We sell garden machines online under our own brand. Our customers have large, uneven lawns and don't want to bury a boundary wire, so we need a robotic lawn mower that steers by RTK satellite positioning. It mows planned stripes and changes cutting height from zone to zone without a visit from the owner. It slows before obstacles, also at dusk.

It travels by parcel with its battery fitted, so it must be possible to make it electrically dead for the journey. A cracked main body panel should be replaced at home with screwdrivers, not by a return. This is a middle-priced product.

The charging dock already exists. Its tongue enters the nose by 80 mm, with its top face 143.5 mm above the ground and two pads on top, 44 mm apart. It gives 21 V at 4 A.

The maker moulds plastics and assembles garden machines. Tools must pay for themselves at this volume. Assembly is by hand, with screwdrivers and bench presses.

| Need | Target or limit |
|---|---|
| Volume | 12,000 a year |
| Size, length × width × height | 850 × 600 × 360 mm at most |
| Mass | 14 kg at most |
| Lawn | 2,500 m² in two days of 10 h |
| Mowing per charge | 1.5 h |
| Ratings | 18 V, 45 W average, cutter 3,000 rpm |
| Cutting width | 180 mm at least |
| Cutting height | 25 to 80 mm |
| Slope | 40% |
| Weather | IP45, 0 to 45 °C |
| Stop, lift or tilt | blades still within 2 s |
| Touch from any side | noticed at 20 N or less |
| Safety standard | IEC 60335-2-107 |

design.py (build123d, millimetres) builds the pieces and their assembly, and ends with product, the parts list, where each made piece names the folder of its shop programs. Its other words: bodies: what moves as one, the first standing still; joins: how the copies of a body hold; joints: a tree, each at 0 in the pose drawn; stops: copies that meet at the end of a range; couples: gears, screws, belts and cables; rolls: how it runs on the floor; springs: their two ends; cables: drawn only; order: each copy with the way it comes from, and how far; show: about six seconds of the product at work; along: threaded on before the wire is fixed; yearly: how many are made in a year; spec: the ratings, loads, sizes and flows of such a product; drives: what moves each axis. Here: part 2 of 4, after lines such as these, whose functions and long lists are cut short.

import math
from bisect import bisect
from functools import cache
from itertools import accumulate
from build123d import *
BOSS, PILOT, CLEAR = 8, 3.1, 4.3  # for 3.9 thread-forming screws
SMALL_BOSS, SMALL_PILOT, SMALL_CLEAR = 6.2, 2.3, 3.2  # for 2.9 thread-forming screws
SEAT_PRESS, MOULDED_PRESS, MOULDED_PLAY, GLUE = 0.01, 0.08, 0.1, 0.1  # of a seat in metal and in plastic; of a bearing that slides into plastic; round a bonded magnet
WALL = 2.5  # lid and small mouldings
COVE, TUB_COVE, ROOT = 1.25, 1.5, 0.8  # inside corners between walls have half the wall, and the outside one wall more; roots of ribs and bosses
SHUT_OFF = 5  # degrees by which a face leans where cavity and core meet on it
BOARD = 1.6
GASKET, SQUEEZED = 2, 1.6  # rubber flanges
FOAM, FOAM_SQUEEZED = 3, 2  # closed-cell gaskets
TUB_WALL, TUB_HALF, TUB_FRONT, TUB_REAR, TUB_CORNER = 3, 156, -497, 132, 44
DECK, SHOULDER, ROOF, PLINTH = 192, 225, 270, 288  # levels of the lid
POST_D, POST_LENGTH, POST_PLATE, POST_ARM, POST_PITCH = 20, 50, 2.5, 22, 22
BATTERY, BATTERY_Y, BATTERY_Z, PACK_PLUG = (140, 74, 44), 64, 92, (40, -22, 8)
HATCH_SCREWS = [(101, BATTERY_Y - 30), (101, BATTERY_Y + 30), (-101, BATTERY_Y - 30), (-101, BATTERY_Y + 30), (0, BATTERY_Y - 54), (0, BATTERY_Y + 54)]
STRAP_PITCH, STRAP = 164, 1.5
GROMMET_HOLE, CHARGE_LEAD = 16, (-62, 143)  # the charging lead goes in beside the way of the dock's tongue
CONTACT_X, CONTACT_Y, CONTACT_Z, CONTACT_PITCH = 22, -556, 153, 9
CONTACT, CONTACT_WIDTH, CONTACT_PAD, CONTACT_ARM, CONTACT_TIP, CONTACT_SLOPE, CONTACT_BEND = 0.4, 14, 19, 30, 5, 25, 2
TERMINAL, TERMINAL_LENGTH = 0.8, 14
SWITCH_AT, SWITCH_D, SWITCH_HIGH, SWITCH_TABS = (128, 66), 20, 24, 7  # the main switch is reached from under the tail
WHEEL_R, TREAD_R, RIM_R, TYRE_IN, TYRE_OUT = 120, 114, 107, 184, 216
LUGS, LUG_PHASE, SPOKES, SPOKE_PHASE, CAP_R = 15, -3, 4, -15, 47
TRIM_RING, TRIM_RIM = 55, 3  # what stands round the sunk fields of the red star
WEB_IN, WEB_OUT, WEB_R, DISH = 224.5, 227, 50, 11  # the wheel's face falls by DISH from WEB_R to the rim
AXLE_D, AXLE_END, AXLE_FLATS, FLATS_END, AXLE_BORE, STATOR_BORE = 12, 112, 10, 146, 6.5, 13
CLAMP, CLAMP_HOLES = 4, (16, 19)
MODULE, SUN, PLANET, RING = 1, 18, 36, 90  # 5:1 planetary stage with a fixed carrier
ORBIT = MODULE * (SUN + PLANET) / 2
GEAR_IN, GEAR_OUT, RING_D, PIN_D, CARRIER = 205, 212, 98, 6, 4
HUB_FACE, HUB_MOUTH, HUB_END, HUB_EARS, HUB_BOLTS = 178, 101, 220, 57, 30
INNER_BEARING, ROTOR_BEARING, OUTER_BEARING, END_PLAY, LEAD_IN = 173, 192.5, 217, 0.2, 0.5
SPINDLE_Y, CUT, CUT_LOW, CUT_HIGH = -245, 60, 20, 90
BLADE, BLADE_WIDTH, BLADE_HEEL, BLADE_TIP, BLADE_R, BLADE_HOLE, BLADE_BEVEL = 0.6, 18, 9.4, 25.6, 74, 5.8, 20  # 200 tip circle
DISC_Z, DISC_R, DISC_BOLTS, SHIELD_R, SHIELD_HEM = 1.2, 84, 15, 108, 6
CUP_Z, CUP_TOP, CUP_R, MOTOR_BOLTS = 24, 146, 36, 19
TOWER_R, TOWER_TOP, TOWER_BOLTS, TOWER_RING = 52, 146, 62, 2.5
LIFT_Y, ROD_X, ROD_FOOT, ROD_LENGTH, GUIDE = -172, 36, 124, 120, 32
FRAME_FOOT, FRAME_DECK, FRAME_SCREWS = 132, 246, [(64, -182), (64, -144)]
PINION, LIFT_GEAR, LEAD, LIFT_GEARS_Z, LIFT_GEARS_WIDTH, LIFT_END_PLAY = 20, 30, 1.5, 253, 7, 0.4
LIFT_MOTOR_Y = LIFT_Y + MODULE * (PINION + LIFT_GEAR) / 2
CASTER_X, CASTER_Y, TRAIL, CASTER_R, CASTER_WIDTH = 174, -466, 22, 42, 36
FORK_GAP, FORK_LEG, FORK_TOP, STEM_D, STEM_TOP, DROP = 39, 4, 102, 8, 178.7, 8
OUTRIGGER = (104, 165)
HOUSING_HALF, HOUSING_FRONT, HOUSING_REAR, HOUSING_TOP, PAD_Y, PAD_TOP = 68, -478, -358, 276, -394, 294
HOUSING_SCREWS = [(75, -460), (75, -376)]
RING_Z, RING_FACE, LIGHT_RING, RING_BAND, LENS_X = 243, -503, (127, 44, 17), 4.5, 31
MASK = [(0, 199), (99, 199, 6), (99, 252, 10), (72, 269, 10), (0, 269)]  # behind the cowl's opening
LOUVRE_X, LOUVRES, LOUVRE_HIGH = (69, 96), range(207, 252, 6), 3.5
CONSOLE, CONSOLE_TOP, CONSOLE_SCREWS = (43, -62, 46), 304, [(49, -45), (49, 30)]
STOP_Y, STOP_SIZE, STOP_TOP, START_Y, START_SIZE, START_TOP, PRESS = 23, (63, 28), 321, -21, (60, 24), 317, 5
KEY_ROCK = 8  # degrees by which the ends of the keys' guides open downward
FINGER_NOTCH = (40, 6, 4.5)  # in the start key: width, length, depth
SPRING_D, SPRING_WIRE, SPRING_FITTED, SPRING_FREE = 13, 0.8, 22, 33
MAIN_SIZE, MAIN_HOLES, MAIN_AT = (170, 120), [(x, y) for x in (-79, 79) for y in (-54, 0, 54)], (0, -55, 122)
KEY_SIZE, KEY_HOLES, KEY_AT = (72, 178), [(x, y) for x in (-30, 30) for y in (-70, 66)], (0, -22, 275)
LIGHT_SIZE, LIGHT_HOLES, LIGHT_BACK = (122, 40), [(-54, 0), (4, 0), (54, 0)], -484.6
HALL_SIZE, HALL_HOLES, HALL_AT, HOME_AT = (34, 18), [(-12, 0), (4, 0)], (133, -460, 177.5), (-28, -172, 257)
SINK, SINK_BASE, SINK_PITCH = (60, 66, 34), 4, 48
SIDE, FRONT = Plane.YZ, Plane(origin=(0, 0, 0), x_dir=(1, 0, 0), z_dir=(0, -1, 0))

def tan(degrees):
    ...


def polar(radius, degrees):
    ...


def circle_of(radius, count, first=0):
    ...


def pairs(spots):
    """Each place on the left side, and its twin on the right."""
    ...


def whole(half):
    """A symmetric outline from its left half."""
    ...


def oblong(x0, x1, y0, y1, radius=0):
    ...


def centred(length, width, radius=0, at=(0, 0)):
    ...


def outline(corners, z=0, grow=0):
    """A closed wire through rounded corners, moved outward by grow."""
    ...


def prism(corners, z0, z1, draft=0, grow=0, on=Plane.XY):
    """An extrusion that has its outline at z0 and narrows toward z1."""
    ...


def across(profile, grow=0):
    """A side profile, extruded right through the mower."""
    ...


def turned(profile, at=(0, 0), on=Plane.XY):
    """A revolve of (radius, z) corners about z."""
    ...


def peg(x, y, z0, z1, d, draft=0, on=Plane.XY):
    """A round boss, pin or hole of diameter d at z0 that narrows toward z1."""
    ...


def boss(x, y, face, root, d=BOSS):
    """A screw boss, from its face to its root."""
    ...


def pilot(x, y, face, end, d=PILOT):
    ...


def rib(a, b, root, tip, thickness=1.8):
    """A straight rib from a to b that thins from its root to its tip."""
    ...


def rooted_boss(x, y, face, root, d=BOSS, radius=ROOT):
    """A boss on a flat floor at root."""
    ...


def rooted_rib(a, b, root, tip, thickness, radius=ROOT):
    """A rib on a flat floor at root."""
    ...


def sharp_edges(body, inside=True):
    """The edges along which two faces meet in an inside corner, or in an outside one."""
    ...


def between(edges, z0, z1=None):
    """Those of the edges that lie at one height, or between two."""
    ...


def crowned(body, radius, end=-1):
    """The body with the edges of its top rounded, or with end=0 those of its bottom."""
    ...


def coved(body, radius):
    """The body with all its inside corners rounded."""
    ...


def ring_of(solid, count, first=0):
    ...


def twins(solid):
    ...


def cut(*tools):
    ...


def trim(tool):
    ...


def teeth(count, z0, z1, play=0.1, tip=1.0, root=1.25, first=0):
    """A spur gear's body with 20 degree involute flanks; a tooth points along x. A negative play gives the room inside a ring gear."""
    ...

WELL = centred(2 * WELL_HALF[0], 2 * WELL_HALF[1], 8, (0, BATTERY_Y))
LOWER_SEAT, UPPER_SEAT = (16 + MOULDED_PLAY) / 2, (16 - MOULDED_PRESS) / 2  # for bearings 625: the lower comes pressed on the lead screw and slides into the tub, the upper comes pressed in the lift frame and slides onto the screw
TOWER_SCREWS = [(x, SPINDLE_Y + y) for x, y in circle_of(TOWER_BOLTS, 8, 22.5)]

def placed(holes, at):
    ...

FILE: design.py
def make_battery_hatch():
    """z = 0 is the face that bears on the gasket."""
    with BuildPart() as hatch:
        add(prism(WELL, 0, -WALL, 3, 2.5))
        add([peg(x, y, 0, -WALL, 13, 3) for x, y in HATCH_SCREWS])
        add(prism(WELL, -1, -8, 1).cut(prism(WELL, -1, -8, -1, -1.9)))
        add([rib((x, BATTERY_Y - 46), (x, BATTERY_Y + 46), -1, -7, 1.7) for x in (-70, -35, 35, 70)] + [rib((-93, BATTERY_Y + y), (93, BATTERY_Y + y), -1, -6.5, 1.7) for y in (-22, 22)])
        cut(*(peg(x, y, 0, -WALL, 4.5) for x, y in HATCH_SCREWS))
    return hatch.part


def gasket_outlines(wall):
    """The outer and the inner edge of a flat gasket under an oblong wall."""
    (x0, y0, radius), _, (x1, y1, _), _ = wall
    return [oblong(x0 - grow, x1 + grow, y0 - grow, y1 + grow, max(radius + grow, 1)) for grow in (2, -4.5)]


def gasket(wall):
    outside, inside = gasket_outlines(wall)
    with BuildPart() as frame:
        add(prism(outside, 0, FOAM))
        cut(prism(inside, 0, FOAM))
    return frame.part


def make_hatch_gasket():
    return gasket(WELL)


STRAP_OUTLINE = centred(STRAP_PITCH + 14, 18, 3)


def make_battery_strap():
    with BuildPart() as strap:
        add(prism(STRAP_OUTLINE, 0, STRAP))
        with GridLocations(STRAP_PITCH, 1, 2, 1):
            Hole(CLEAR / 2)
    return strap.part


POST_PLATE_OUTLINE = [(11, -11, 9), (11, 11, 9), (-POST_ARM - 7, POST_PITCH / 2 + 8, 6), (-POST_ARM - 7, -POST_PITCH / 2 - 8, 6)]
POST_PLATE_HOLES = [(0, 0, 6.4), (-POST_ARM, POST_PITCH / 2, CLEAR), (-POST_ARM, -POST_PITCH / 2, CLEAR)]


def make_post_plate():
    with BuildPart() as plate:
        add(prism(POST_PLATE_OUTLINE, 0, POST_PLATE))
        cut(*(peg(x, y, 0, POST_PLATE, d) for x, y, d in POST_PLATE_HOLES))
    return plate.part


def make_charging_contact():
    """A leaf that hangs free until the dock's tongue lifts it by 4 mm, and then presses with 3.5 N. z = 0 is its upper face, y = 0 its first screw."""
    slope, inner, outer = CONTACT_SLOPE, CONTACT_BEND, CONTACT_BEND + CONTACT
    with BuildPart() as contact:
        with BuildSketch(Plane.YZ):
            with BuildLine():
                pad = Line((-5, -CONTACT / 2), (CONTACT_PAD - 5, -CONTACT / 2))
                knee = JernArc(pad @ 1, pad % 1, (inner + outer) / 2, -slope)
                arm = PolarLine(knee @ 1, CONTACT_ARM, -slope)
                toe = JernArc(arm @ 1, arm % 1, (inner + outer) / 2, 2 * slope)
                PolarLine(toe @ 1, CONTACT_TIP, slope)
            trace(line_width=CONTACT)
        extrude(amount=CONTACT_WIDTH / 2, both=True)
        cut(*(peg(0, k * CONTACT_PITCH, -CONTACT, 0, SMALL_CLEAR) for k in (0, 1)))
    return contact.part


def make_heat_sink():
    """An extrusion along y; z = 0 lies on the processor."""
    with BuildPart() as sink:
        add(prism(sink_section(), -SINK[1] / 2, SINK[1] / 2, on=FRONT))
        cut(*(peg(s * SINK_PITCH / 2, 0, 0, SINK_BASE, 3.4) for s in (1, -1)))
    return sink.part


def sink_section():
    half, high = SINK[0] / 2, SINK[2]
    fins = [p for x in range(18, -19, -9) for p in ((x + 1, SINK_BASE), (x + 0.7, high), (x - 0.7, high), (x - 1, SINK_BASE))]
    return [(-half, 0), (half, 0), (half, SINK_BASE), *fins, (-half, SINK_BASE)]


# ================================================================ drive wheels
def flats(across_flats, z0, z1, count=2):
    """What is milled off the sides of a shaft."""
    return ring_of(prism(oblong(-10, 10, across_flats / 2, 10), z0, z1), count)


AXLE_COLLAR, AXLE_NECK, AXLE_TIP, NECK_END = INNER_BEARING + 8, ROTOR_BEARING + 10, OUTER_BEARING + 7, OUTER_BEARING - END_PLAY
CARRIER_Z, NECK_D, NECK_FLATS = OUTER_BEARING - 0.5 - CARRIER, 10.8, 8.2
LEAD_HOLE, LEAD_HOLE_D, BORE_END = AXLE_COLLAR + 5.5, 6, AXLE_COLLAR + 9
SHAFT_PLAY = 0.02  # the bearings' inner rings slide on, so that no press goes through their balls; those of the rotor take retaining compound
TIP_R, SEAT_R, KNURL_R, SHANK_R = (8 - SHAFT_PLAY) / 2, (AXLE_D - SHAFT_PLAY) / 2, STATOR_BORE / 2 + SEAT_PRESS, AXLE_D / 2 - 0.1  # the stator's seat is knurled
AXLE_PROFILE = [(3.5, AXLE_TIP), (TIP_R, AXLE_TIP - LEAD_IN), (TIP_R, NECK_END), (NECK_D / 2 - 0.3, NECK_END), (NECK_D / 2, NECK_END - 0.3), (NECK_D / 2, AXLE_NECK), (SEAT_R, AXLE_NECK - LEAD_IN), (SEAT_R, ROTOR_BEARING),
                (KNURL_R - 0.2, ROTOR_BEARING), (KNURL_R, ROTOR_BEARING - 0.6), (KNURL_R, AXLE_COLLAR + 2), (7.5, AXLE_COLLAR + 2), (7.5, AXLE_COLLAR), (SEAT_R, AXLE_COLLAR), (SEAT_R, INNER_BEARING - 7), (SHANK_R, INNER_BEARING - 8),
                (SHANK_R, AXLE_END + 0.7), (5.2, AXLE_END)]


def make_axle():
    with BuildPart() as axle:
        add(turned([(0, AXLE_TIP), *AXLE_PROFILE, (AXLE_BORE / 2, AXLE_END), (AXLE_BORE / 2, BORE_END), (0, BORE_END + AXLE_BORE / 2 * tan(20))]))
        cut(*flats(AXLE_FLATS, AXLE_END, FLATS_END), *flats(NECK_FLATS, CARRIER_Z, OUTER_BEARING, 4))
        cut(peg(0, LEAD_HOLE, 0, 10, LEAD_HOLE_D, on=FRONT))  # the motor's cores come out under the stator
    return axle.part


CLAMP_OUTLINE = centred(FLATS_END - AXLE_END, CLAMP_HOLES[1] + 18, 4)


def make_axle_clamp():
    with BuildPart() as clamp:
        add(prism(CLAMP_OUTLINE, 0, CLAMP))
        with GridLocations(*CLAMP_HOLES, 2, 2):
            Hole(5.5 / 2)
    return clamp.part


EAR_R, HUB_SEAT, COVER_SEAT = HUB_EARS + 4, 22 - SEAT_PRESS, 28 - SEAT_PRESS  # for bearings 608 and 6001


def ring_lugs(z0, play=0):
    """The three lugs that key the ring gear to the hub, or their pockets."""
    band = turned(oblong(46.5 - 4 * play, 48 + play, z0, GEAR_OUT + 1.2 + play))
    return ring_of(band & prism(oblong(40, 50, -4 - play, 4 + play), z0, GEAR_OUT + 2), 3)


SPIGOT_D, SPIGOT_TOP, SPIGOT_TAP = 6.4, WEB_OUT - 0.1, 6.3  # they drive the wheel and limit its screws' squeeze; their holes are blind
MOUTH_LEAD_IN, MOUTH_ANGLE = 1.5, 20  # the cone that takes the O-ring into the hub
MOUTH_EDGE = HUB_MOUTH + 2 * MOUTH_LEAD_IN * tan(MOUTH_ANGLE)


def make_hub(stock=0):
    """With stock: the casting before its seats are bored."""
    face, end, mouth, seat = HUB_FACE - stock, HUB_END, HUB_MOUTH / 2 - stock, RING_D / 2 - stock
    lean, bore, floor = 0.25 * bool(stock), HUB_SEAT / 2 - stock, OUTER_BEARING + 0.5  # the floor stands back from the carrier
    mouth_of = lambda r, z, wide: [(r, z)] if stock else [(r, z + LEAD_IN), (r + wide, z)]
    entry = [(mouth + lean, face)] if stock else [(mouth, face + MOUTH_LEAD_IN), (MOUTH_EDGE / 2, face)]
    with BuildPart() as hub:
        add(turned([*entry, (53.6, face), (52.2, end, 3), (14.3, end, 1), (14, WEB_OUT - 0.6, 1), (0, WEB_OUT - 0.6), (0, WEB_IN), (8.6, WEB_IN), (9, AXLE_TIP - stock), (bore - lean, AXLE_TIP - stock), *mouth_of(bore, floor, LEAD_IN),
                    (47, floor, 1), (47.3, GEAR_OUT - stock), (seat - lean, GEAR_OUT - stock), *mouth_of(seat, GEAR_IN - 1, 0.25), (49.3, GEAR_IN - 1), (49.85, HUB_FACE + 7), (mouth, HUB_FACE + 7)]))
        add(ring_of(prism(oblong(51.5, EAR_R + 0.5, -4.5, 4.5, 1), face, HUB_FACE + 10, 2), 6))
        add([peg(x, y, foot, top, d, 2) for x, y in circle_of(HUB_BOLTS, 4, 45) for foot, top, d in ((end - 1, WEB_IN, 11), (WEB_IN, SPIGOT_TOP, SPIGOT_D))])
        cut(*ring_lugs(GEAR_OUT - 1, 0.2))
        if not stock:
            trim(peg(0, 0, face, WEB_OUT, 2 * EAR_R))
            cut(*(peg(x, y, face, HUB_FACE + 10, 3) for x, y in circle_of(HUB_EARS, 6)), *(peg(x, y, SPIGOT_TOP - depth, SPIGOT_TOP, d) for depth, d in ((SPIGOT_TAP, 4), (SPIGOT_TAP + 1.1, 3.3)) for x, y in circle_of(HUB_BOLTS, 4, 45)))
    return hub.part


COVER_BACK, COVER_SPIGOT, COVER_GROOVE = HUB_FACE - 3, HUB_FACE + 6, (HUB_FACE + 1.6, HUB_FACE + 4.4, HUB_MOUTH / 2 - 1.6)


def make_hub_cover(stock=0):
    """With stock: the casting before it is turned."""
    spigot, seal, top = HUB_MOUTH / 2 - 0.03 + stock, INNER_BEARING - 5, INNER_BEARING + 8
    low, high, root = COVER_GROOVE
    edge = [(spigot + 0.2, HUB_FACE + stock), (spigot, COVER_SPIGOT)] if stock else [(spigot, HUB_FACE), (spigot, low), (root, low), (root, high), (spigot, high), (spigot, COVER_SPIGOT - 0.6), (spigot - 0.6, COVER_SPIGOT)]
    bore = [(14.3 - stock, top), (14 - stock, INNER_BEARING + stock), (11 - stock, INNER_BEARING + stock), (10.8 - stock, seal)] if stock else [(14.5, top), (COVER_SEAT / 2, top - 0.5), (COVER_SEAT / 2, INNER_BEARING), (11, INNER_BEARING), (11, seal)]
    with BuildPart() as cover:
        add(turned([(17, seal), (17.4, COVER_BACK, 1), (53.4, COVER_BACK), (53.6, HUB_FACE + stock), *edge, (46.4, COVER_SPIGOT), (46, HUB_FACE, 1), (17.4, HUB_FACE, 1), (17.2, top), *bore]))
        add(ring_of(prism(oblong(51.5, EAR_R + 0.5, -4.5, 4.5, 1), HUB_FACE + stock, COVER_BACK, 3), 6))
        if not stock:
            trim(peg(0, 0, seal, COVER_SPIGOT, 2 * EAR_R))
            cut(*(peg(x, y, COVER_BACK, HUB_FACE, 3.4) for x, y in circle_of(HUB_EARS, 6)))
    return cover.part


SUN_HUB, SUN_BORE, SUN_SHOULDER, RING_PRESS = 27, NECK_D + 0.4, GEAR_IN - 0.2, 0.1
SUN_SEAT = 21.03  # the rotor's press fit closes it; then the 6801 bearings are set in with retaining compound, and keep their clearance


def make_sun_gear(stock=0):
    """Its hub runs on the rotor bearings and carries the rotor."""
    with BuildPart() as sun:
        add(peg(0, 0, ROTOR_BEARING, SUN_SHOULDER, SUN_HUB + 2 * stock))
        add(teeth(SUN, SUN_SHOULDER, GEAR_OUT))
        cut(peg(0, 0, ROTOR_BEARING, ROTOR_BEARING + LEAD_IN + stock, SUN_SEAT + 2 * LEAD_IN, 45))
        cut(peg(0, 0, ROTOR_BEARING, AXLE_NECK, SUN_SEAT - 2 * stock), peg(0, 0, AXLE_NECK, AXLE_NECK + 0.4, 18, 45), peg(0, 0, ROTOR_BEARING, GEAR_OUT, SUN_BORE))
    return sun.part


def make_planet_gear():
    with BuildPart() as planet:
        add(teeth(PLANET, GEAR_IN + 0.2, GEAR_OUT, 0.15, first=180 / PLANET))
        cut(turned([(5.6, GEAR_OUT), (PLANET / 2 - 3.8, GEAR_OUT), (PLANET / 2 - 4, GEAR_IN + 3), (5.8, GEAR_IN + 3)]), peg(0, 0, GEAR_IN, GEAR_OUT, PIN_D + 0.25))
    return planet.part


def ring_room(z0, z1):
    return teeth(RING, z0, z1, -0.1, 1.25, 0.9, 180 / RING)


RING_RIM, RING_MOUTH, RING_CHAMFER = (RING_D + RING_PRESS) / 2, MODULE * (RING + 2) / 2, 1.4


def make_ring_gear():
    """Its teeth are chamfered on the side that meets the planets first."""
    with BuildPart() as ring:
        add(peg(0, 0, GEAR_IN, GEAR_OUT, 2 * RING_RIM))
        cut(ring_room(GEAR_IN, GEAR_OUT), peg(0, 0, GEAR_IN, GEAR_IN + RING_CHAMFER, 2 * RING_MOUTH, 60))
        add(ring_lugs(GEAR_OUT))
    return ring.part


CARRIER_OUTLINE = [(*polar(ORBIT + 12, 120 * k + turn), 5) for k in range(3) for turn in (-11, 11)]
CARRIER_FLATS, CARRIER_CORNER = NECK_FLATS - 0.06, 0.4
CARRIER_SQUARE = [(i * CARRIER_FLATS / 2 - i * a, j * CARRIER_FLATS / 2 - j * b) for i, j in ((1, 1), (-1, 1), (-1, -1), (1, -1)) for a, b in ((0, CARRIER_CORNER), (CARRIER_CORNER, 0))[::i * j]]


def make_planet_carrier():
    """It is pressed on the axle's square, down to the shoulder, and takes the motor's reaction."""
    with BuildPart() as carrier:
        add(prism(CARRIER_OUTLINE, 0, CARRIER))
        cut(prism(CARRIER_SQUARE, 0, CARRIER), *(peg(x, y, 0, CARRIER, PIN_D) for x, y in circle_of(ORBIT, 3)))
    return carrier.part


PIN_LENGTH, PIN_R = CARRIER_Z + CARRIER - GEAR_IN, PIN_D / 2 + 0.02
PIN_PROFILE = [(0, -2), (4.2, -2), (4.5, -1.7), (4.5, 0), (PIN_R, 0), (PIN_R, PIN_LENGTH - 0.4), (PIN_D / 2 - 0.4, PIN_LENGTH), (0, PIN_LENGTH)]


def make_planet_pin():
    with BuildPart() as pin:
        add(turned(PIN_PROFILE))
    return pin.part


def dish(radius):
    """The height of the wheel's outer face."""
    return WEB_OUT - DISH * (radius - WEB_R) / (RIM_R - WEB_R)


TRIM_BOLTS, TYRE_KEYS, TYRE_MIDDLE = 78, 6, (TYRE_IN + 2 + TYRE_OUT) / 2


def tyre_keys(grow, first=0):
    """Pads on the rim, in closed pockets of the tyre: they drive it, and keep it on both ways."""
    pad = oblong(RIM_R - 2, RIM_R + 2, -8, 8, 1)
    return ring_of(prism(pad, TYRE_MIDDLE, TYRE_MIDDLE + 3 + grow, 2, grow).fuse(prism(pad, TYRE_MIDDLE, TYRE_MIDDLE - 3 - grow, 2, grow)), TYRE_KEYS, first)


TRIM_SCREWS, TRIM_FOOT = circle_of(TRIM_BOLTS, SPOKES, SPOKE_PHASE), dish(TRIM_BOLTS) - 8


def trim_bosses(d):
    return [boss(x, y, TRIM_FOOT, dish(TRIM_BOLTS) + 1.2, d) for x, y in TRIM_SCREWS]


def make_wheel_body():
    with BuildPart() as wheel:
        add(turned([(14.3, WEB_IN), (14.3, WEB_OUT), (WEB_R, WEB_OUT), (RIM_R - 0.3, dish(RIM_R), 2), (RIM_R, TYRE_MIDDLE), (RIM_R - 0.2, TYRE_IN), (RIM_R - 2.5, TYRE_IN),
                    (RIM_R - 2.9, dish(RIM_R - 3) - WALL, 1), (WEB_R, WEB_IN)]))
        add(ring_of(rib((60, 0), (RIM_R - 1.5, 0), WEB_OUT, TYRE_IN + 16, 2.1), 8))
        cut(turned([(WEB_R, WEB_OUT), (RIM_R, dish(RIM_R) + 0.06), (RIM_R, WEB_OUT + 1), (WEB_R, WEB_OUT + 1)]))
        add(tyre_keys(0) + [boss(x, y, TRIM_FOOT - 2, dish(TRIM_BOLTS) - 1.5, 10.6) for x, y in TRIM_SCREWS])
        cut(*(peg(x, y, WEB_IN, WEB_OUT, SPIGOT_D + 0.3) for x, y in circle_of(HUB_BOLTS, 4, 45)), *trim_bosses(6.8), *(peg(x, y, TRIM_FOOT - 2, TRIM_FOOT, 3.6) for x, y in TRIM_SCREWS))
    return wheel.part


def make_tyre():
    """As moulded; it is stretched over the pads of the rim."""
    middle, top = TYRE_MIDDLE, math.sqrt(WHEEL_R ** 2 - 4)
    lug = [(TREAD_R - 2, -4.4), (top, -2), (top, 2), (TREAD_R - 2, 4.4)]
    with BuildPart() as tyre:
        add(turned([(RIM_R - 1.2, TYRE_IN + 2), (TREAD_R - 0.4, TYRE_IN + 2, 2), (TREAD_R, middle), (TREAD_R - 0.4, TYRE_OUT, 2), (RIM_R - 1.6, TYRE_OUT)]))
        add(ring_of(prism(lug, middle, TYRE_OUT - 1, 1), LUGS) + ring_of(prism(lug, middle, TYRE_IN + 3, 1), LUGS, 180 / LUGS))
        cut(*tyre_keys(0.05, -LUG_PHASE))
    return tyre.part


def make_wheel_trim():
    """The red star, with a sunk field on each arm. It is screwed on from behind, and the cap snaps under its lip."""
    arm = [(*polar(52.5, -45), 60), (57, -26, 16), (96, -16, 7), (96, 16, 7), (57, 26, 16)]
    star = [(*Vector(x, y).rotate(Axis.Z, 360 * k / SPOKES + SPOKE_PHASE), ) for k in range(SPOKES) for x, y, _ in arm]
    corners = [(x, y, corner[2]) for (x, y, _), corner in zip(star, arm * SPOKES)]
    with BuildPart() as piece:
        add(turned([(CAP_R + 0.1, WEB_OUT + 1.2), (CAP_R + 0.8, WEB_OUT + 1.2), (CAP_R + 0.9, WEB_OUT), (WEB_R, WEB_OUT), (RIM_R, dish(RIM_R) + 0.2), (RIM_R, dish(RIM_R) + 2.8), (WEB_R, WEB_OUT + 3), (CAP_R + 0.1, WEB_OUT + 3)]))
        trim(prism(corners, WEB_OUT - 14, WEB_OUT + 4))
        over_fields = turned([(TRIM_RING, dish(TRIM_RING) + 2.2), (RIM_R, dish(RIM_R) + 2.1), (RIM_R, WEB_OUT + 4), (TRIM_RING, WEB_OUT + 4)])
        cut(*(over_fields & prism(corners, WEB_OUT - 14, WEB_OUT + 5, grow=-TRIM_RIM)).solids())
        add(trim_bosses(5.8))
        cut(*(pilot(x, y, TRIM_FOOT, dish(TRIM_BOLTS) + 0.2, SMALL_PILOT) for x, y in TRIM_SCREWS))
    return piece.part


CAP_BARB, CAP_GATE = WEB_OUT + 0.7, 1.5


def make_wheel_cap():
    foot = WEB_OUT
    with BuildPart() as cap:
        add(turned([(0, foot + 5.4), (36, foot + 5.1), (38, foot + 4.5), (CAP_R - 0.2, foot + 4.2, 2), (CAP_R - 0.1, foot + 1), (CAP_R + 0.55, foot + 1), (CAP_R + 0.55, CAP_BARB), (CAP_R, foot), (CAP_R - 2, foot),
                    (CAP_R - 2.2, foot + 2.4, 1), (37, foot + 2.9), (35, foot + 3.4), (0, foot + 3.7)]))
        add(peg(0, 0, foot, foot + 4, CAP_GATE, -3))  # pip of the gate
        cut(prism(oblong(-3, 3, CAP_R - 3, CAP_R + 1), foot, foot + 6))  # notch for a screwdriver
    return cap.part


# ================================================================ cutter
LIFT_ARM, GUIDE_BORE, NUT_D, NUT_LENGTH, NUT_FLANGE, NUT_SCREWS = LIFT_Y - SPINDLE_Y, 8.2, 12, 14, 2.5, 14.5
HOME_MAGNET = (-25, LIFT_ARM + 4)  # it rises 10 short of the home sensor, along that board
MOTOR_RING, MOTOR_GROOVE = (48, 1.5), (2.1, 1.15)  # O-ring under the blade motor; width and depth of its groove


def make_motor_cup():
    plate, ribs = CUP_TOP - 3, CUP_TOP - NUT_LENGTH
    arm = whole([(0, 10), (30, 22), (ROD_X + 9, LIFT_ARM - 6, 10), (ROD_X + 8, LIFT_ARM + 10.5, 9), (0, LIFT_ARM + 10.5)])
    with BuildPart() as cup:
        add(turned([(0, CUP_Z), (CUP_R, CUP_Z, 1), (CUP_R + 1.2, plate), (CUP_R + 3, plate), (CUP_R + 2.9, CUP_TOP), (0, CUP_TOP)]))
        add(prism(arm, plate, CUP_TOP, 2))
        add([peg(x, LIFT_ARM, plate, CUP_TOP - GUIDE, 14, 0.6) for x in (ROD_X, -ROD_X)] + [peg(0, LIFT_ARM, plate, ribs, 17.6, 0.6)])
        add([rib((x * 0.6, 28), (x, LIFT_ARM), plate + 1, ribs + 1, 2.4) for x in (ROD_X, 0, -ROD_X)] + [rib((-ROD_X, LIFT_ARM), (ROD_X, LIFT_ARM), plate + 1, ribs + 1, 2.4)])
        add([boss(x, LIFT_ARM, ribs, plate, SMALL_BOSS) for x in (NUT_SCREWS, -NUT_SCREWS)])
        corners = sharp_edges(cup.part)
        fillet(between(corners, plate) + between(corners, ribs, plate - 1).filter_by(lambda edge: edge.length > 4), 1)
        add(peg(*HOME_MAGNET, plate, plate - 2.5, 12, 1))
        cut(turned([(0, CUP_Z + 3), (CUP_R - WALL, CUP_Z + 3, 1), (CUP_R + 1.2 - WALL, CUP_TOP), (0, CUP_TOP)]))
        cut(*(turned([(0, CUP_TOP), (4.6, CUP_TOP), (GUIDE_BORE / 2, CUP_TOP - 0.5), (GUIDE_BORE / 2, CUP_TOP - GUIDE + 0.5), (4.6, CUP_TOP - GUIDE), (0, CUP_TOP - GUIDE)], (x, LIFT_ARM)) for x in (ROD_X, -ROD_X)))
        cut(peg(0, LIFT_ARM, ribs, CUP_TOP, NUT_D + 0.2, -0.6), peg(*HOME_MAGNET, CUP_TOP, CUP_TOP - 3, 8 + GLUE))
        cut(*(pilot(x, LIFT_ARM, CUP_TOP, ribs + 2, SMALL_PILOT) for x in (NUT_SCREWS, -NUT_SCREWS)))
        cut(turned(centred(MOTOR_GROOVE[0], 2 * MOTOR_GROOVE[1], 0, (sum(MOTOR_RING) / 2, CUP_Z + 3))))
        cut(peg(0, 0, CUP_Z, CUP_Z + 3, 25.2), *(peg(x, y, CUP_Z, CUP_Z + 3, 4.5) for x, y in circle_of(MOTOR_BOLTS, 4, 45)))
    return cup.part


def make_blade_shield():
    top = CUP_Z - SQUEEZED
    with BuildPart() as shield:
        add(turned([(11, CUP_Z), (25.5, CUP_Z), (26, top), (SHIELD_R - 4, top, 8), (SHIELD_R + WALL, SHIELD_HEM), (SHIELD_R, SHIELD_HEM), (SHIELD_R - 5.8, top - WALL, 6), (25, top - WALL), (24.5, CUP_Z - WALL), (11, CUP_Z - WALL)]))
        add(ring_of(rib((30, 0), (SHIELD_R - 6, 0), top - 1, top - 7, 1.7), 8))
        cut(*(peg(x, y, CUP_Z - WALL, CUP_Z, 4.5) for x, y in circle_of(MOTOR_BOLTS, 4, 45)))
    return shield.part

def bellows_walls():
    """Its outside from below, and its inside from above."""
    top, folds, wall = TOWER_TOP - (CUT + CUP_Z - SQUEEZED), 7, 0.7
    wave = [(49 if k % 2 else 40, 3 + (top - 6) * k / (2 * folds - 1)) for k in range(2 * folds)]
    outside, inside = ([(r + side * 1.2, z, max(0.4, 1.2 + side * wall * (1 if k % 2 else -1))) for k, (r, z) in enumerate(wave)] for side in (1, -1))
    return [(27, 0), (41.2, 0), *outside, (50.2, top), (TOWER_R + 5, top), (TOWER_R + 5, top + GASKET)], [(47.8, top + GASKET), *inside[::-1], (38.8, GASKET), (27, GASKET)]


def make_bellows():
    """z = 0 is the underside of its lower flange."""
    outside, inside = bellows_walls()
    with BuildPart() as bellows:
        add(turned(outside + inside))
    return bellows.part


TOWER_RING_BORE = 94
TOWER_RING_OUTLINE = [(*polar(r, 22.5 + 45 * k + turn), 3) for k in range(8) for r, turn in ((TOWER_R + 6, -12), (TOWER_BOLTS + 7, -5), (TOWER_BOLTS + 7, 5), (TOWER_R + 6, 12))]


def make_bellows_ring():
    """It squeezes the bellows' flange on the tower, until it seats on the eight bosses."""
    with BuildPart() as ring:
        add(prism(TOWER_RING_OUTLINE, 0, TOWER_RING))
        Hole(TOWER_RING_BORE / 2)
        with Locations(*((x, y - SPINDLE_Y) for x, y in TOWER_SCREWS)):
            Hole(CLEAR / 2)
    return ring.part


def frame_rooms():
    """The room in the lift frame, open to the front, and the way of the motor's lead."""
    room = crowned(prism(oblong(-56, 56, LIFT_Y - 40, LIFT_MOTOR_Y + 17, 6), FRAME_FOOT, FRAME_DECK, 1, -0.9), COVE)
    return [room.fuse(prism(centred(20, 20, 0, (0, LIFT_MOTOR_Y + 20)), FRAME_FOOT, FRAME_FOOT + 42, SHUT_OFF))]


def frame_front():
    """All that lies behind the lift frame's open front, which leans."""
    top = FRAME_DECK + 3
    return across([(LIFT_Y - 17 - (top - z) * tan(SHUT_OFF), z) for z in (top + 1, FRAME_FOOT - 1)] + [(0, FRAME_FOOT - 1), (0, top + 1)])


def make_lift_frame():
    top, stop, rod_end = FRAME_DECK + 3, CUP_TOP + CUT_HIGH, ROD_FOOT + ROD_LENGTH + 0.1
    plan = whole([(56, LIFT_Y - 30), (56, LIFT_MOTOR_Y + 17, 6)])
    home = placed([(-y, x) for x, y in HALL_HOLES], HOME_AT)
    with BuildPart() as frame:
        add(prism(plan, FRAME_FOOT, top, 1, 1.6))
        fillet(frame.faces().sort_by(Axis.Z)[-1].edges().sort_by(Axis.Y)[1:], WALL + COVE)
        trim(frame_front())
        add(prism(oblong(-71, 71, LIFT_Y - 17, LIFT_MOTOR_Y + 10, 5), FRAME_FOOT, FRAME_FOOT + 3, 2))
        fillet(between(sharp_edges(frame.part), FRAME_FOOT + 3), COVE)
        cut(*frame_rooms())
        add([rooted_boss(x, LIFT_Y, stop, FRAME_DECK, 13) for x in (ROD_X, -ROD_X)] + [rooted_boss(0, LIFT_Y, FRAME_DECK - 6, FRAME_DECK, 21)] + [rooted_boss(x, y, HOME_AT[2], top, SMALL_BOSS, 0.6) for x, y in home])
        cut(turned([(0, stop), (4.6, stop), (4.05, stop + 0.6), (4.05, rod_end), (0, rod_end)], (ROD_X, LIFT_Y)), prism(centred(9, 8.1, 3.9, (-ROD_X, LIFT_Y)), rod_end, stop, -0.6))  # one seat is a slot
        cut(turned([(0, FRAME_DECK - 6), (8.5, FRAME_DECK - 6), (UPPER_SEAT, FRAME_DECK - 5.5), (UPPER_SEAT, FRAME_DECK), (6.3, FRAME_DECK), (6.4, top), (0, top)], (0, LIFT_Y)))
        cut(peg(0, LIFT_MOTOR_Y, FRAME_DECK, top, 7.2), *(peg(x, LIFT_MOTOR_Y, FRAME_DECK, top, 3.4) for x in (-8.5, 8.5)))
        cut(*(peg(x, y, FRAME_FOOT, FRAME_FOOT + 3, CLEAR) for x, y in pairs(FRAME_SCREWS)), *(pilot(x, y, HOME_AT[2], top - 1, SMALL_PILOT) for x, y in home))
    return frame.part


def d_shaft(d, z0, z1):
    """A shaft, or its hole, with one flat."""
    return peg(0, 0, z0, z1, d).cut(prism(oblong(d / 2 - 0.5, d, -d, d), z0, z1))


def lift_wheel(count, bore, first):
    with BuildPart() as gear:
        add(teeth(count, 0, LIFT_GEARS_WIDTH, 0.15, first=first))
        cut(turned([(bore / 2 + 2.2, LIFT_GEARS_WIDTH), (count / 2 - 3.4, LIFT_GEARS_WIDTH), (count / 2 - 3.5, 3), (bore / 2 + 2.3, 3)]), d_shaft(bore - 0.06, 0, LIFT_GEARS_WIDTH))
    return gear.part


def make_lift_pinion():
    return lift_wheel(PINION, 4, -90)


def make_lift_gear():
    return lift_wheel(LIFT_GEAR, 5 - SHAFT_PLAY, 90 + 180 / LIFT_GEAR)


DISC_TOP, HUB_TOP = DISC_Z + 3, CUP_Z - 1
SHAFT_D, SHAFT_WASHER, HUB_NECK, FLANGE_R, FLANGE_TOP = 8, 1.6, 9.5, 21, 11
SHAFT_SHOULDER_D, SHAFT_END, SHAFT_TAP, SHAFT_KEY, KEYWAY = 12, DISC_Z + 1, 10, 2, 5.1  # the motor's shaft has a DIN 6885 key 2 x 2 x 8, and an M4 thread in its end
HUB_PILOT = [(7.45, DISC_Z), (7.95, DISC_Z + 0.5), (7.95, DISC_TOP), (FLANGE_R, DISC_TOP)]
HUB_NECK_SIDE = [(HUB_NECK - 0.5, HUB_TOP), (HUB_NECK, HUB_TOP - 0.5), (HUB_NECK, FLANGE_TOP), (FLANGE_R, FLANGE_TOP)]


def make_disc_hub():
    """The key drives it; the screw in the shaft's end, set with thread lock, draws it up against the shoulder."""
    with BuildPart() as hub:
        add(turned([(SHAFT_D / 2, DISC_Z), *HUB_PILOT, *HUB_NECK_SIDE[::-1], (SHAFT_D / 2 + 0.5, HUB_TOP), (SHAFT_D / 2, HUB_TOP - 0.5)]))
        cut(*(peg(x, y, DISC_TOP, FLANGE_TOP, 4) for x, y in circle_of(DISC_BOLTS, 3, 60)), prism(oblong(0, KEYWAY, -SHAFT_KEY / 2, SHAFT_KEY / 2), DISC_Z, HUB_TOP))
    return hub.part


def make_cutting_disc():
    with BuildPart() as disc:
        add(turned([(8.05, DISC_Z), (DISC_R, DISC_Z), (DISC_R - 0.3, 9), (DISC_R - 2.5, 9), (DISC_R - 2.8, DISC_TOP, 1), (8.05, DISC_TOP)]))
        add([boss(x, y, 11, DISC_TOP, 10) for x, y in circle_of(BLADE_R, 3)] + ring_of(rib((24, 0), (DISC_R - 1.5, 0), DISC_TOP - 1, 8.5, 2), 6))
        cut(*(peg(x, y, DISC_Z, 11, 5) for x, y in circle_of(BLADE_R, 3)), *(peg(x, y, DISC_Z, DISC_TOP, 4.5) for x, y in circle_of(DISC_BOLTS, 3, 60)))
    return disc.part


def make_blade():
    """It swings about its hole, and cuts with both long edges."""
    half, land = BLADE_WIDTH / 2, BLADE / tan(BLADE_BEVEL)
    with BuildPart() as blade:
        add(prism([(-half, 0), (half, 0), (half - land, BLADE), (land - half, BLADE)], -BLADE_HEEL, BLADE_TIP, on=SIDE))
        cut(peg(0, 0, 0, BLADE, BLADE_HOLE))
    return blade.part


# ================================================================ casters
STEM_FOOT, STEM_GROOVE, CLIP_GROOVE = 2 * CASTER_R + 4, OUTRIGGER[1] + 2 + DROP, (7, 0.95)  # for a DIN 6799 clip 7
STEM_SEAT = STEM_D - 0.1
FORK_ARCH = [(FORK_GAP / 2 + 0.1, CASTER_R - 12), (FORK_GAP / 2 - 0.6, STEM_FOOT, 4), (0, STEM_FOOT)]

FORK_SIDE = [(-10, STEM_FOOT + 5), (-13.5, CASTER_R), (TRAIL - 5, CASTER_R - 11, 14), (TRAIL + 10, CASTER_R - 10, 8), (TRAIL + 11, CASTER_R), (14, STEM_FOOT + 5)]


def fork_holes():
    return twins(peg(TRAIL, CASTER_R, FORK_GAP / 2 - 2, FORK_GAP / 2 + 60, 8.1, -0.5, SIDE))


def make_caster_fork():
    """Its origin lies on the floor, under the stem."""
    half, crown = FORK_GAP / 2, STEM_FOOT
    with BuildPart() as fork:
        add(prism(whole([(0, crown + 4), (half + 3.2, crown + 4, 8), (half + FORK_LEG, CASTER_R), (half + FORK_LEG - 0.3, CASTER_R - 12), *FORK_ARCH]), -40, 20, on=FRONT))
        trim(across(FORK_SIDE))
        add([peg(0, 0, crown + 1, FORK_TOP, 15, 1)] + [rib((-half + 2, 0), (half - 2, 0), crown + 3, crown + 9, 2.8)])
        cut(turned([(0, crown), (STEM_SEAT / 2, crown), (STEM_SEAT / 2, FORK_TOP - 0.5), (STEM_D / 2 + 0.5, FORK_TOP), (0, FORK_TOP)]), *fork_holes())
    return fork.part


def grooved(groove, end):
    """The end of an 8 mm pin, with the groove of its clip."""
    root, shank = CLIP_GROOVE[0] / 2, STEM_D / 2 - 0.02
    return [(shank, groove), (root, groove), (root, groove + CLIP_GROOVE[1]), (shank, groove + CLIP_GROOVE[1]), (shank, end - 0.4), (shank - 0.4, end), (0, end)]


PIN_GRIP = FORK_GAP + 2 * FORK_LEG + 0.6
STEM_PROFILE = [(0, STEM_FOOT), (3.6, STEM_FOOT), (STEM_D / 2 - 0.02, STEM_FOOT + 0.6), *grooved(STEM_GROOVE, STEM_TOP)]
CASTER_AXLE_PROFILE = [(0, -2.5), (5.6, -2.5), (6, -2.1), (6, 0), (STEM_D / 2 - 0.02, 0), *grooved(PIN_GRIP, PIN_GRIP + 3)]


def make_caster_stem():
    with BuildPart() as stem:
        add(turned(STEM_PROFILE))
    return stem.part


def make_caster_bush():
    """z = 0 is the face of the flange that bears on the outrigger. Fork and clip keep the two bushes from coming out."""
    with BuildPart() as bush:
        add(turned([(4.6, -2), (8.5, -2), (8.5, 0), (6.09, 0), (6, 8.4), (5.6, 9), (4.2, 9), (4.08, -1.5)]))
    return bush.part


def make_caster_axle():
    with BuildPart() as axle:
        add(turned(CASTER_AXLE_PROFILE))
    return axle.part


def make_caster_half():
    """Half of the wheel's drum; two are welded at z = 0."""
    side, rim = CASTER_WIDTH / 2, CASTER_R - 4
    with BuildPart() as half:
        add(turned([(4.3, 0), (6.5, 0), (6.7, side - WALL, 1), (rim - 3.2, side - WALL - 0.5, 2), (rim - WALL, 0), (rim, 0), (rim - 0.2, side - 0.5, 3), (8, side), (7.8, side + 0.7), (4.1, side + 0.7)]))
        add(ring_of(rib((6, 0), (rim - 1.5, 0), side - 1.5, 2, 1.7), 6))
        add([boss(0, y, 0, side - 1.5, 5.4) for y in (24, -24)] + [peg(0, 24, 0, -2.5, 2.6, 3)])  # the peg finds the other half's hole
        cut(pilot(0, -24, 0, 8, 2.8))
    return half.part


def make_caster_tread():
    """As moulded; it is stretched onto the drum."""
    side, rim = CASTER_WIDTH / 2 - 1, CASTER_R - 4
    with BuildPart() as tread:
        add(turned([(rim - 0.7, 0), (rim - 0.9, side), (rim + 1.8, side, 2), (CASTER_R + 0.6, 0, 70), (rim + 1.8, -side, 2), (rim - 0.9, -side)]))
    return tread.part


# ================================================================ camera and controls
HOUSING = oblong(-HOUSING_HALF, HOUSING_HALF, HOUSING_FRONT, HOUSING_REAR, 5)
HOUSING_FOOT = DECK + FOAM_SQUEEZED


def ring_outline(grow=0):
    width, height, radius = LIGHT_RING
    return centred(width + 2 * grow, height + 2 * grow, radius + grow, (0, RING_Z))


def make_camera_housing():
    pad = centred(54, 58, 12, (0, PAD_Y))
    with BuildPart() as housing:
        add(prism(HOUSING, HOUSING_FOOT, HOUSING_TOP, 1))
        fillet(housing.faces().sort_by(Axis.Z)[-1].edges(), 3.5)
        add(prism(pad, HOUSING_TOP - 1, PAD_TOP, 20))
        fillet(housing.faces().sort_by(Axis.Z)[-1].edges(), 3)
        fillet(sharp_edges(housing.part), COVE)
        cut(prism(centred(30, 34, 4, (0, PAD_Y)), PAD_TOP - 0.4, PAD_TOP + 1, -30))
        add([side for x, y in HOUSING_SCREWS for side in twins(prism(centred(22, 13, 5, (x - 4.5, y)), HOUSING_FOOT, HOUSING_FOOT + WALL, 2))])
        fillet(between(sharp_edges(housing.part), HOUSING_FOOT + WALL), COVE)
        add(prism(ring_outline(-0.6), -HOUSING_FRONT - 3, -HOUSING_FRONT + 3.5, 1, on=FRONT))  # collar of the bezel
        fillet(between(sharp_edges(housing.part), HOUSING_FOOT + 10, HOUSING_TOP - 5), ROOT)
        room = crowned(prism(HOUSING, HOUSING_FOOT, HOUSING_TOP - WALL, 1, -WALL), COVE)
        cut(coved(room.fuse(crowned(prism(pad, HOUSING_TOP - 3, PAD_TOP - WALL - 0.4, 20, -1.9), COVE)), WALL + COVE))
        cut(prism(ring_outline(-3), -HOUSING_FRONT - 5, -HOUSING_FRONT + 4, -1, on=FRONT))
        cut(*(peg(x, y, HOUSING_FOOT, HOUSING_FOOT + WALL, CLEAR) for x, y in pairs(HOUSING_SCREWS)))
    return housing.part


def make_housing_gasket():
    return gasket(HOUSING)


BEZEL_FACE, WINDOW_AT = -RING_FACE - 1, -RING_FACE - 9
LED_SPOTS = [(x, z) for x in (-44, -22, 0, 22, 44) for z in (-16, 16)]


def make_camera_bezel():
    """Depths count forward from the middle of the axle. Its louvred mask closes the view through the cowl."""
    back, floor = -HOUSING_FRONT, BEZEL_FACE - 2
    lens = lambda grow: centred(32 + 2 * grow, 16 + 2 * grow, 4 + grow, (LENS_X, RING_Z))
    with BuildPart() as bezel:
        add(prism(ring_outline(1.8), BEZEL_FACE, back, -1, on=FRONT))
        add(prism(whole(MASK), back, back + WALL, 2, on=FRONT))
        cut(prism(ring_outline(-0.6), back, floor - 2, 1, on=FRONT))
        add(prism(lens(2.4), WINDOW_AT, floor - 1, -32, on=FRONT))
        fillet(sharp_edges(bezel.part), COVE)
        fillet(bezel.faces().sort_by(Axis.Y)[-1].inner_wires()[0].edges(), COVE)  # mouth for the housing's collar
        add([louvre for z in LOUVRES for louvre in twins(rooted_rib((LOUVRE_X[0], z), (LOUVRE_X[1], z), back + WALL, back + WALL + LOUVRE_HIGH, 2, 0.5).moved(FRONT.location))])
        add([rooted_boss(x, RING_Z + z, -LIGHT_BACK + BOARD, floor - 2, 5.6).moved(FRONT.location) for x, z in LIGHT_HOLES])
        cut(prism(lens(0), WINDOW_AT, BEZEL_FACE, -36, on=FRONT))
        cut(prism(ring_outline(0.1), floor, BEZEL_FACE, -1, on=FRONT).cut(prism(ring_outline(-RING_BAND - 0.1), floor, BEZEL_FACE, 1, on=FRONT)))  # groove of the light ring
        cut(*(prism(centred(10, 2, 0.9, (x, RING_Z + math.copysign(LIGHT_RING[1] / 2 - RING_BAND + 1.1, z))), floor - 2, floor, -1, on=FRONT) for x, z in LED_SPOTS))
        cut(*(peg(x, RING_Z + z, -LIGHT_BACK + BOARD, floor - 2, SMALL_PILOT, 0.3, FRONT) for x, z in LIGHT_HOLES))
    return bezel.part


def make_light_ring():
    with BuildPart() as ring:
        add(prism(ring_outline(), BEZEL_FACE - 2, -RING_FACE, on=FRONT))
        cut(prism(ring_outline(-RING_BAND), BEZEL_FACE - 2, -RING_FACE, on=FRONT))
        fillet(ring.faces().sort_by(Axis.Y)[0].edges(), 0.9)
    return ring.part


WINDOW, WINDOW_THICK = centred(37, 21, 5), 1.5


def make_camera_window():
    with BuildPart() as window:
        add(prism(WINDOW, 0, WINDOW_THICK))
    return window.part


def key_guide(size, y):
    """The hole that guides a key. Its two ends open downward, so that a key pressed at one end rocks down to its stop and does not wedge."""
    mouth, foot = CONSOLE_TOP + 5, CONSOLE_TOP - WALL
    ends, sides = ((mouth - foot) * tan(angle) for angle in (KEY_ROCK, 0.6))
    length, width = size
    return Solid.make_loft([outline(centred(length, width, 5, (0, y)), mouth, 0.3), outline(centred(length + 2 * (ends - sides), width, 5, (0, y)), foot, 0.3 + sides)], True)


def make_console():
    half, front, rear = CONSOLE
    plan = oblong(-half, half, front, rear, 8)
    with BuildPart() as console:
        add(prism(plan, PLINTH, CONSOLE_TOP, 3))
        fillet(console.faces().sort_by(Axis.Z)[-1].edges(), 3)
        add([side for x, y in CONSOLE_SCREWS for side in twins(prism(centred(21, 13, 5, (x - 4.5, y)), PLINTH, PLINTH + WALL, 2))])
        add([prism(centred(*size, 5, (0, y)), CONSOLE_TOP - 1, CONSOLE_TOP + 5, 4, 2.9) for size, y in ((STOP_SIZE, STOP_Y), (START_SIZE, START_Y))])  # guides of the keys
        corners = sharp_edges(console.part)
        fillet(between(corners, PLINTH + WALL) + between(corners, CONSOLE_TOP), COVE)
        add(twins(prism([(START_Y - 32, CONSOLE_TOP - 1), (START_Y - 14, CONSOLE_TOP - 1), (START_Y - 14, CONSOLE_TOP + 6), (START_Y - 20, CONSOLE_TOP + 5)], 29, 31.5, on=SIDE)))  # guards
        cut(crowned(prism(plan, PLINTH, CONSOLE_TOP - WALL, 3, -WALL), COVE), *(peg(x, y, PLINTH, PLINTH + WALL, CLEAR) for x, y in pairs(CONSOLE_SCREWS)))
        cut(key_guide(STOP_SIZE, STOP_Y), key_guide(START_SIZE, START_Y))
        fillet(between(sharp_edges(console.part, inside=False), CONSOLE_TOP - WALL), 0.6)  # clears the root of each key's flange
    return console.part


KEY_FOOT = CONSOLE_TOP - WALL - 1.8


def finger_notch(wall):
    """The notch in the start key's front edge, or the wall round it."""
    width, length, depth = FINGER_NOTCH
    front = -START_SIZE[1] / 2
    return prism(oblong(-width / 2, width / 2, front - 10, front + length, 3), START_TOP - depth - wall, START_TOP + 1, -18, wall * 0.7)


def key(size, top, edge, notched=False):
    """A hollow key. Its flange stops under the console, its stem on the lid; the stem holds a magnet, south pole down."""
    plan, flange, seat = centred(*size, 5), CONSOLE_TOP - WALL, PLINTH + SPRING_FITTED
    with BuildPart() as cap:
        add(prism(plan, flange, top, 0.6))
        chamfer(cap.faces().sort_by(Axis.Z)[-1].edges(), edge)
        add(prism(plan, KEY_FOOT, flange, grow=2))
        fillet(sharp_edges(cap.part), 0.6)
        room = crowned(prism(centred(*size, 6.5), KEY_FOOT, top - 2, 0.6, -2), edge)
        cut(room.cut(finger_notch(2)) if notched else room)
        add([rooted_boss(0, 0, PLINTH + PRESS, top - 2, 9, 0.5), rib((-8, 0), (8, 0), top - 1, seat, 1.4), rib((0, -8), (0, 8), top - 1, seat, 1.4)])
        cut(turned([(0, PLINTH), (3 + GLUE / 2 + 0.1, PLINTH), (3 + GLUE / 2, PLINTH + PRESS + 6), (2.6, PLINTH + PRESS + 6), (2.4, top - 2), (0, top - 2)]))
        if notched:
            cut(finger_notch(0))
    return cap.part


def make_stop_button():
    return key(STOP_SIZE, STOP_TOP, 3.5)


def make_start_key():
    return key(START_SIZE, START_TOP, 2.5, notched=True)


def make_key_spring():
    with BuildPart() as spring:
        add(turned(oblong(SPRING_D / 2 - SPRING_WIRE, SPRING_D / 2, 0, SPRING_FITTED)))
    return spring.part


def make_rear_lens():
    with BuildPart() as lens:
        add(prism(centred(64, 14, 4), 0, 7, 10))
        fillet(lens.faces().sort_by(Axis.Z)[-1].edges(), 2)
        cut(prism(centred(64, 14, 4), 0, 5, 10, -2.4))
    return lens.part


# ================================================================ boards
def board(size, holes, window=None):
    with BuildPart() as blank:
        with BuildSketch():
            RectangleRounded(*size, board_corner(size))
            with Locations(*holes):
                Circle(SMALL_CLEAR / 2, mode=Mode.SUBTRACT)
            if window:
                with Locations(window[:2]):
                    Circle(window[2] / 2, mode=Mode.SUBTRACT)
        extrude(amount=BOARD)
    return blank.part


def board_corner(size):
    return 15 if size == LIGHT_SIZE else 3


LENS_HOLE, CAMERA_HOLES = (LENS_X, 0, 16), [(LENS_X - 14, 0), (LENS_X + 14, 0)]


def make_main_board():
    return board(MAIN_SIZE, MAIN_HOLES)


def make_keypad_board():
    return board(KEY_SIZE, KEY_HOLES)


def make_light_board():
    return board(LIGHT_SIZE, LIGHT_HOLES + CAMERA_HOLES, LENS_HOLE)


def make_hall_board():
    return board(HALL_SIZE, HALL_HOLES)


# ================================================================ bought parts
HEADS = {"TAPPING 3.9": (3.9, 7.4, 3.24), "TAPPING 2.9": (2.9, 5.5, 2.41), "ISO7380 M4": (4, 7.6, 2.2), "ISO7045 M3": (3, 5.6, 2.4), "ISO4762 M5": (5, 8.5, 5)}
BEARINGS = {6001: (12, 28, 8), 6801: (12, 21, 5), 608: (8, 22, 7), 625: (5, 16, 5)}
FITTING_D, FITTING_HIGH, FITTING_LENGTH, POST_STUD, POST_CAP = 16, 3.1, 10, 12, 9
STATOR_R, STATOR_IN, STACK = 35, AXLE_COLLAR + 2, 10
MOTOR_FACE, MOTOR_D, MOTOR_LENGTH = CUP_Z + 3, 57, 55
LOWER_BEARING, UPPER_BEARING, GEARMOTOR_D, GEARMOTOR_LENGTH, GEARMOTOR_HOLES = ROD_FOOT + 1, FRAME_DECK - 5, 25, 64, 17
PROCESSOR_TOP, CAMERA_SPACER, GROMMET_WALL = BOARD + 4, 8, 3


def revolved(profile):
    with BuildPart() as part:
        add(turned(profile))
    return part.part


@cache
def screw(kind, length):
    d, head, high = HEADS[kind]
    tip = (0.1 * d, 0.8 * d) if "TAPPING" in kind else (0.39 * d, 0.12 * d)
    crown = {"ISO7380 M4": [(head / 2, 0.3), (head / 2.2, 0.9), (1.6, high)], "ISO4762 M5": [(head / 2, high - 0.5), (head / 2 - 0.4, high)]}.get(kind, [(head / 2, high / 2), (head / 3.2, high)])
    with BuildPart() as part:
        add(turned([(0, -length), (tip[0], -length), (d / 2, tip[1] - length), (d / 2, 0), (head / 2, 0), *crown, (0, high)]))
        cut(prism(circle_of(0.36 * d, 6), high, high * 0.45))
    return part.part


@cache
def sleeve(bore, d, z0, z1):
    """An insert, a bearing's ring, a magnet or a dowel."""
    return revolved(oblong(bore / 2, d / 2, z0, z1))


def bearing(number):
    """Its inner and its outer ring."""
    bore, outside, width = BEARINGS[number]
    race = bore + 0.32 * (outside - bore)
    return sleeve(bore, race, 0, width), sleeve(race + 0.6, outside, 0, width)


def make_guide_rod():
    return revolved([(0, 0), (3.2, 0), (4, 0.8), (4, ROD_LENGTH - 0.8), (3.2, ROD_LENGTH), (0, ROD_LENGTH)])


def make_e_clip():
    with BuildPart() as clip:
        add(turned(oblong(3.5, 7, 0, 0.9)))
        cut(prism(oblong(0, 8, -2.9, 2.9), 0, 0.9))
    return clip.part


def make_post_nut():
    with BuildPart() as nut:
        add([prism(circle_of(5.77, 6), 0, 5.2), peg(0, 0, 5.2, 7, 9.4, 20)])
        cut(peg(0, 0, 0, 7, 6))
    return nut.part


def make_post():
    """The rubber of a bonded buffer, with its stud."""
    return revolved([(0, -POST_STUD), (3, -POST_STUD), (3, 0), (POST_D / 2, 0), (POST_D / 2, POST_LENGTH - POST_CAP), (0, POST_LENGTH - POST_CAP)])


def make_post_cap():
    """The buffer's tapped end; z = 0 is its face."""
    return revolved([(0, -POST_CAP), (POST_D / 2, -POST_CAP), (POST_D / 2, 0), (3, 0), (3, 1 - POST_CAP), (0, 1 - POST_CAP)])


def make_fitting():
    """DIN 921 slotted screw with a large head."""
    with BuildPart() as fitting:
        add(turned([(0, -FITTING_LENGTH), (3, -FITTING_LENGTH), (3, 0), (FITTING_D / 2, 0), (FITTING_D / 2, FITTING_HIGH, 1.2), (0, FITTING_HIGH)]))
        cut(prism(centred(20, 1.6), FITTING_HIGH - 1.5, FITTING_HIGH))
    return fitting.part


def make_blade_screw():
    """DIN 923 shoulder screw M4."""
    with BuildPart() as part:
        add(turned([(0, -2.4), (4.25, -2.4, 0.6), (4.25, 0), (2.75, 0), (2.75, DISC_Z), (2, DISC_Z), (2, DISC_Z + 7), (0, DISC_Z + 7)]))
        cut(prism(centred(10, 1.2), -2.4, -1.2))
    return part.part


def make_grommet(bore):
    """As sold: it is tight in the wall and on what passes through."""
    groove, half = GROMMET_HOLE / 2 + 0.2, GROMMET_WALL / 2
    return revolved([(bore / 2, -half - 2), (groove - 0.7, -half - 2), (groove + 0.7, -half - 0.5), (groove + 0.7, -half), (groove, -half), (groove, half), (groove + 2, half), (groove + 2, half + 2, 1), (bore / 2, half + 2)])


def make_vent():
    return revolved([(0, -4), (8, -4, 1), (8, 0), (5.95, 0), (5.95, TUB_WALL), (6.35, TUB_WALL), (5.6, 7), (4.8, 7), (4.8, 0), (3.5, 0), (3.5, -2), (0, -2)])


def make_main_switch():
    """It snaps into a 20.2 hole from below; z = 0 is the face of its seal, and its rocker lies under a rubber cap."""
    half, body = SWITCH_D / 2, SWITCH_HIGH - SWITCH_TABS
    with BuildPart() as switch:
        add(turned([(0, -2.5), (half + 2.5, -2.5, 1), (half + 2.5, 0), (half, 0), (half, TUB_WALL), (half + 0.5, TUB_WALL), (half - 0.5, TUB_WALL + 5), (half - 0.5, body), (0, body)]))
        add(peg(0, 0, -2, -8, 17, 5) & across([(-9, -2), (-9, -7), (0, -4), (9, -3.5), (9, -2)]))
        add([prism(centred(4.8, 0.8, 0, (0, s * SWITCH_TABS / 2)), body, SWITCH_HIGH) for s in (1, -1)])
    return switch.part


def make_ring_terminal():
    """Its barrel points to -x."""
    with BuildPart() as terminal:
        add([peg(0, 0, 0, -TERMINAL, 6), prism(oblong(-9, 0, -1.8, 1.8), 0, -TERMINAL), peg(0, -2, -TERMINAL_LENGTH, -8, 3.8, on=SIDE)])
        cut(peg(0, 0, 0, -TERMINAL, SMALL_CLEAR))
    return terminal.part


def make_lip_seal():
    return revolved([(6, 0), (11, 0), (11, 5), (10, 5), (10, 1.2), (7.2, 1.2), (7.2, 4), (6, 4)])


def o_ring(bore, cord):
    with BuildPart() as ring:
        Torus((bore + cord) / 2, cord / 2)
    return ring.part


def make_stator():
    """Hub, lamination stack and the heads of the windings."""
    low, high = STATOR_IN, STATOR_IN + STACK
    with BuildPart() as stator:
        add(turned([(STATOR_BORE / 2, low), (22, low), (22, low - 2.5, 1.2), (33, low - 2.5, 1.2), (33, low), (STATOR_R, low), (STATOR_R, high), (33, high), (33, high + 2.5, 1.2), (22, high + 2.5, 1.2),
                    (22, high - 3), (STATOR_BORE / 2, high - 3)]))
        cut(prism(oblong(-LEAD_HOLE_D / 2, LEAD_HOLE_D / 2, -21, 0), low, LEAD_HOLE + 2.2))  # way of the cores
    return stator.part


def make_rotor():
    """A steel bell lined with magnets."""
    web = STATOR_IN + STACK + 4
    return revolved([(STATOR_R + 0.5, STATOR_IN - 1), (STATOR_R + 5.5, STATOR_IN - 1), (STATOR_R + 5.5, web + 2.5, 2), (13.48, web + 2.5), (13.48, web - 3), (16, web - 3), (16, web), (STATOR_R + 0.5, web)])


def make_blade_motor():
    top, bore = MOTOR_FACE + MOTOR_LENGTH, SHAFT_SHOULDER_D / 2 + 0.1
    with BuildPart() as motor:
        add(turned([(bore, CUP_Z), (12.5, CUP_Z), (12.5, MOTOR_FACE), (MOTOR_D / 2, MOTOR_FACE), (MOTOR_D / 2, top, 3), (0, top), (0, top - 5), (bore, top - 5)]))
        cut(*(peg(x, y, MOTOR_FACE, MOTOR_FACE + 9, 4) for x, y in circle_of(MOTOR_BOLTS, 4, 45)))
    return motor.part


def make_blade_motor_shaft():
    top, journal = MOTOR_FACE + MOTOR_LENGTH - 5.1, (SHAFT_D - SHAFT_PLAY) / 2
    with BuildPart() as shaft:
        add(turned([(0, top), (SHAFT_SHOULDER_D / 2, top), (SHAFT_SHOULDER_D / 2, HUB_TOP), (journal, HUB_TOP), (journal, SHAFT_END + LEAD_IN), (journal - LEAD_IN, SHAFT_END), (2, SHAFT_END), (2, SHAFT_END + SHAFT_TAP), (0, SHAFT_END + SHAFT_TAP)]))
        add(prism(centred(SHAFT_KEY - SHAFT_PLAY, 8, 0.9, (0, HUB_TOP - 5.5)), KEYWAY - 2.3, KEYWAY - 0.3, on=SIDE))
    return shaft.part


def shaft_with_flat(d, z0, z1, flat):
    """A motor's shaft; flat gives the span of its flat."""
    with BuildPart() as shaft:
        add(peg(0, 0, z0, z1, d))
        cut(prism(oblong(d / 2 - 0.5, d, -d, d), *flat))
    return shaft.part


def make_lift_motor():
    """z = 0 is the gearbox's face."""
    half = GEARMOTOR_D / 2
    with BuildPart() as motor:
        add(turned([(2.05, 2.5), (3.5, 2.5), (3.5, 0), (half, 0), (half, -22), (half - 0.3, -22), (half - 0.3, -GEARMOTOR_LENGTH), (0, -GEARMOTOR_LENGTH), (0, -12), (2.05, -12)]))
        cut(*(peg(s * GEARMOTOR_HOLES / 2, 0, 0, -5, 3) for s in (1, -1)))
    return motor.part
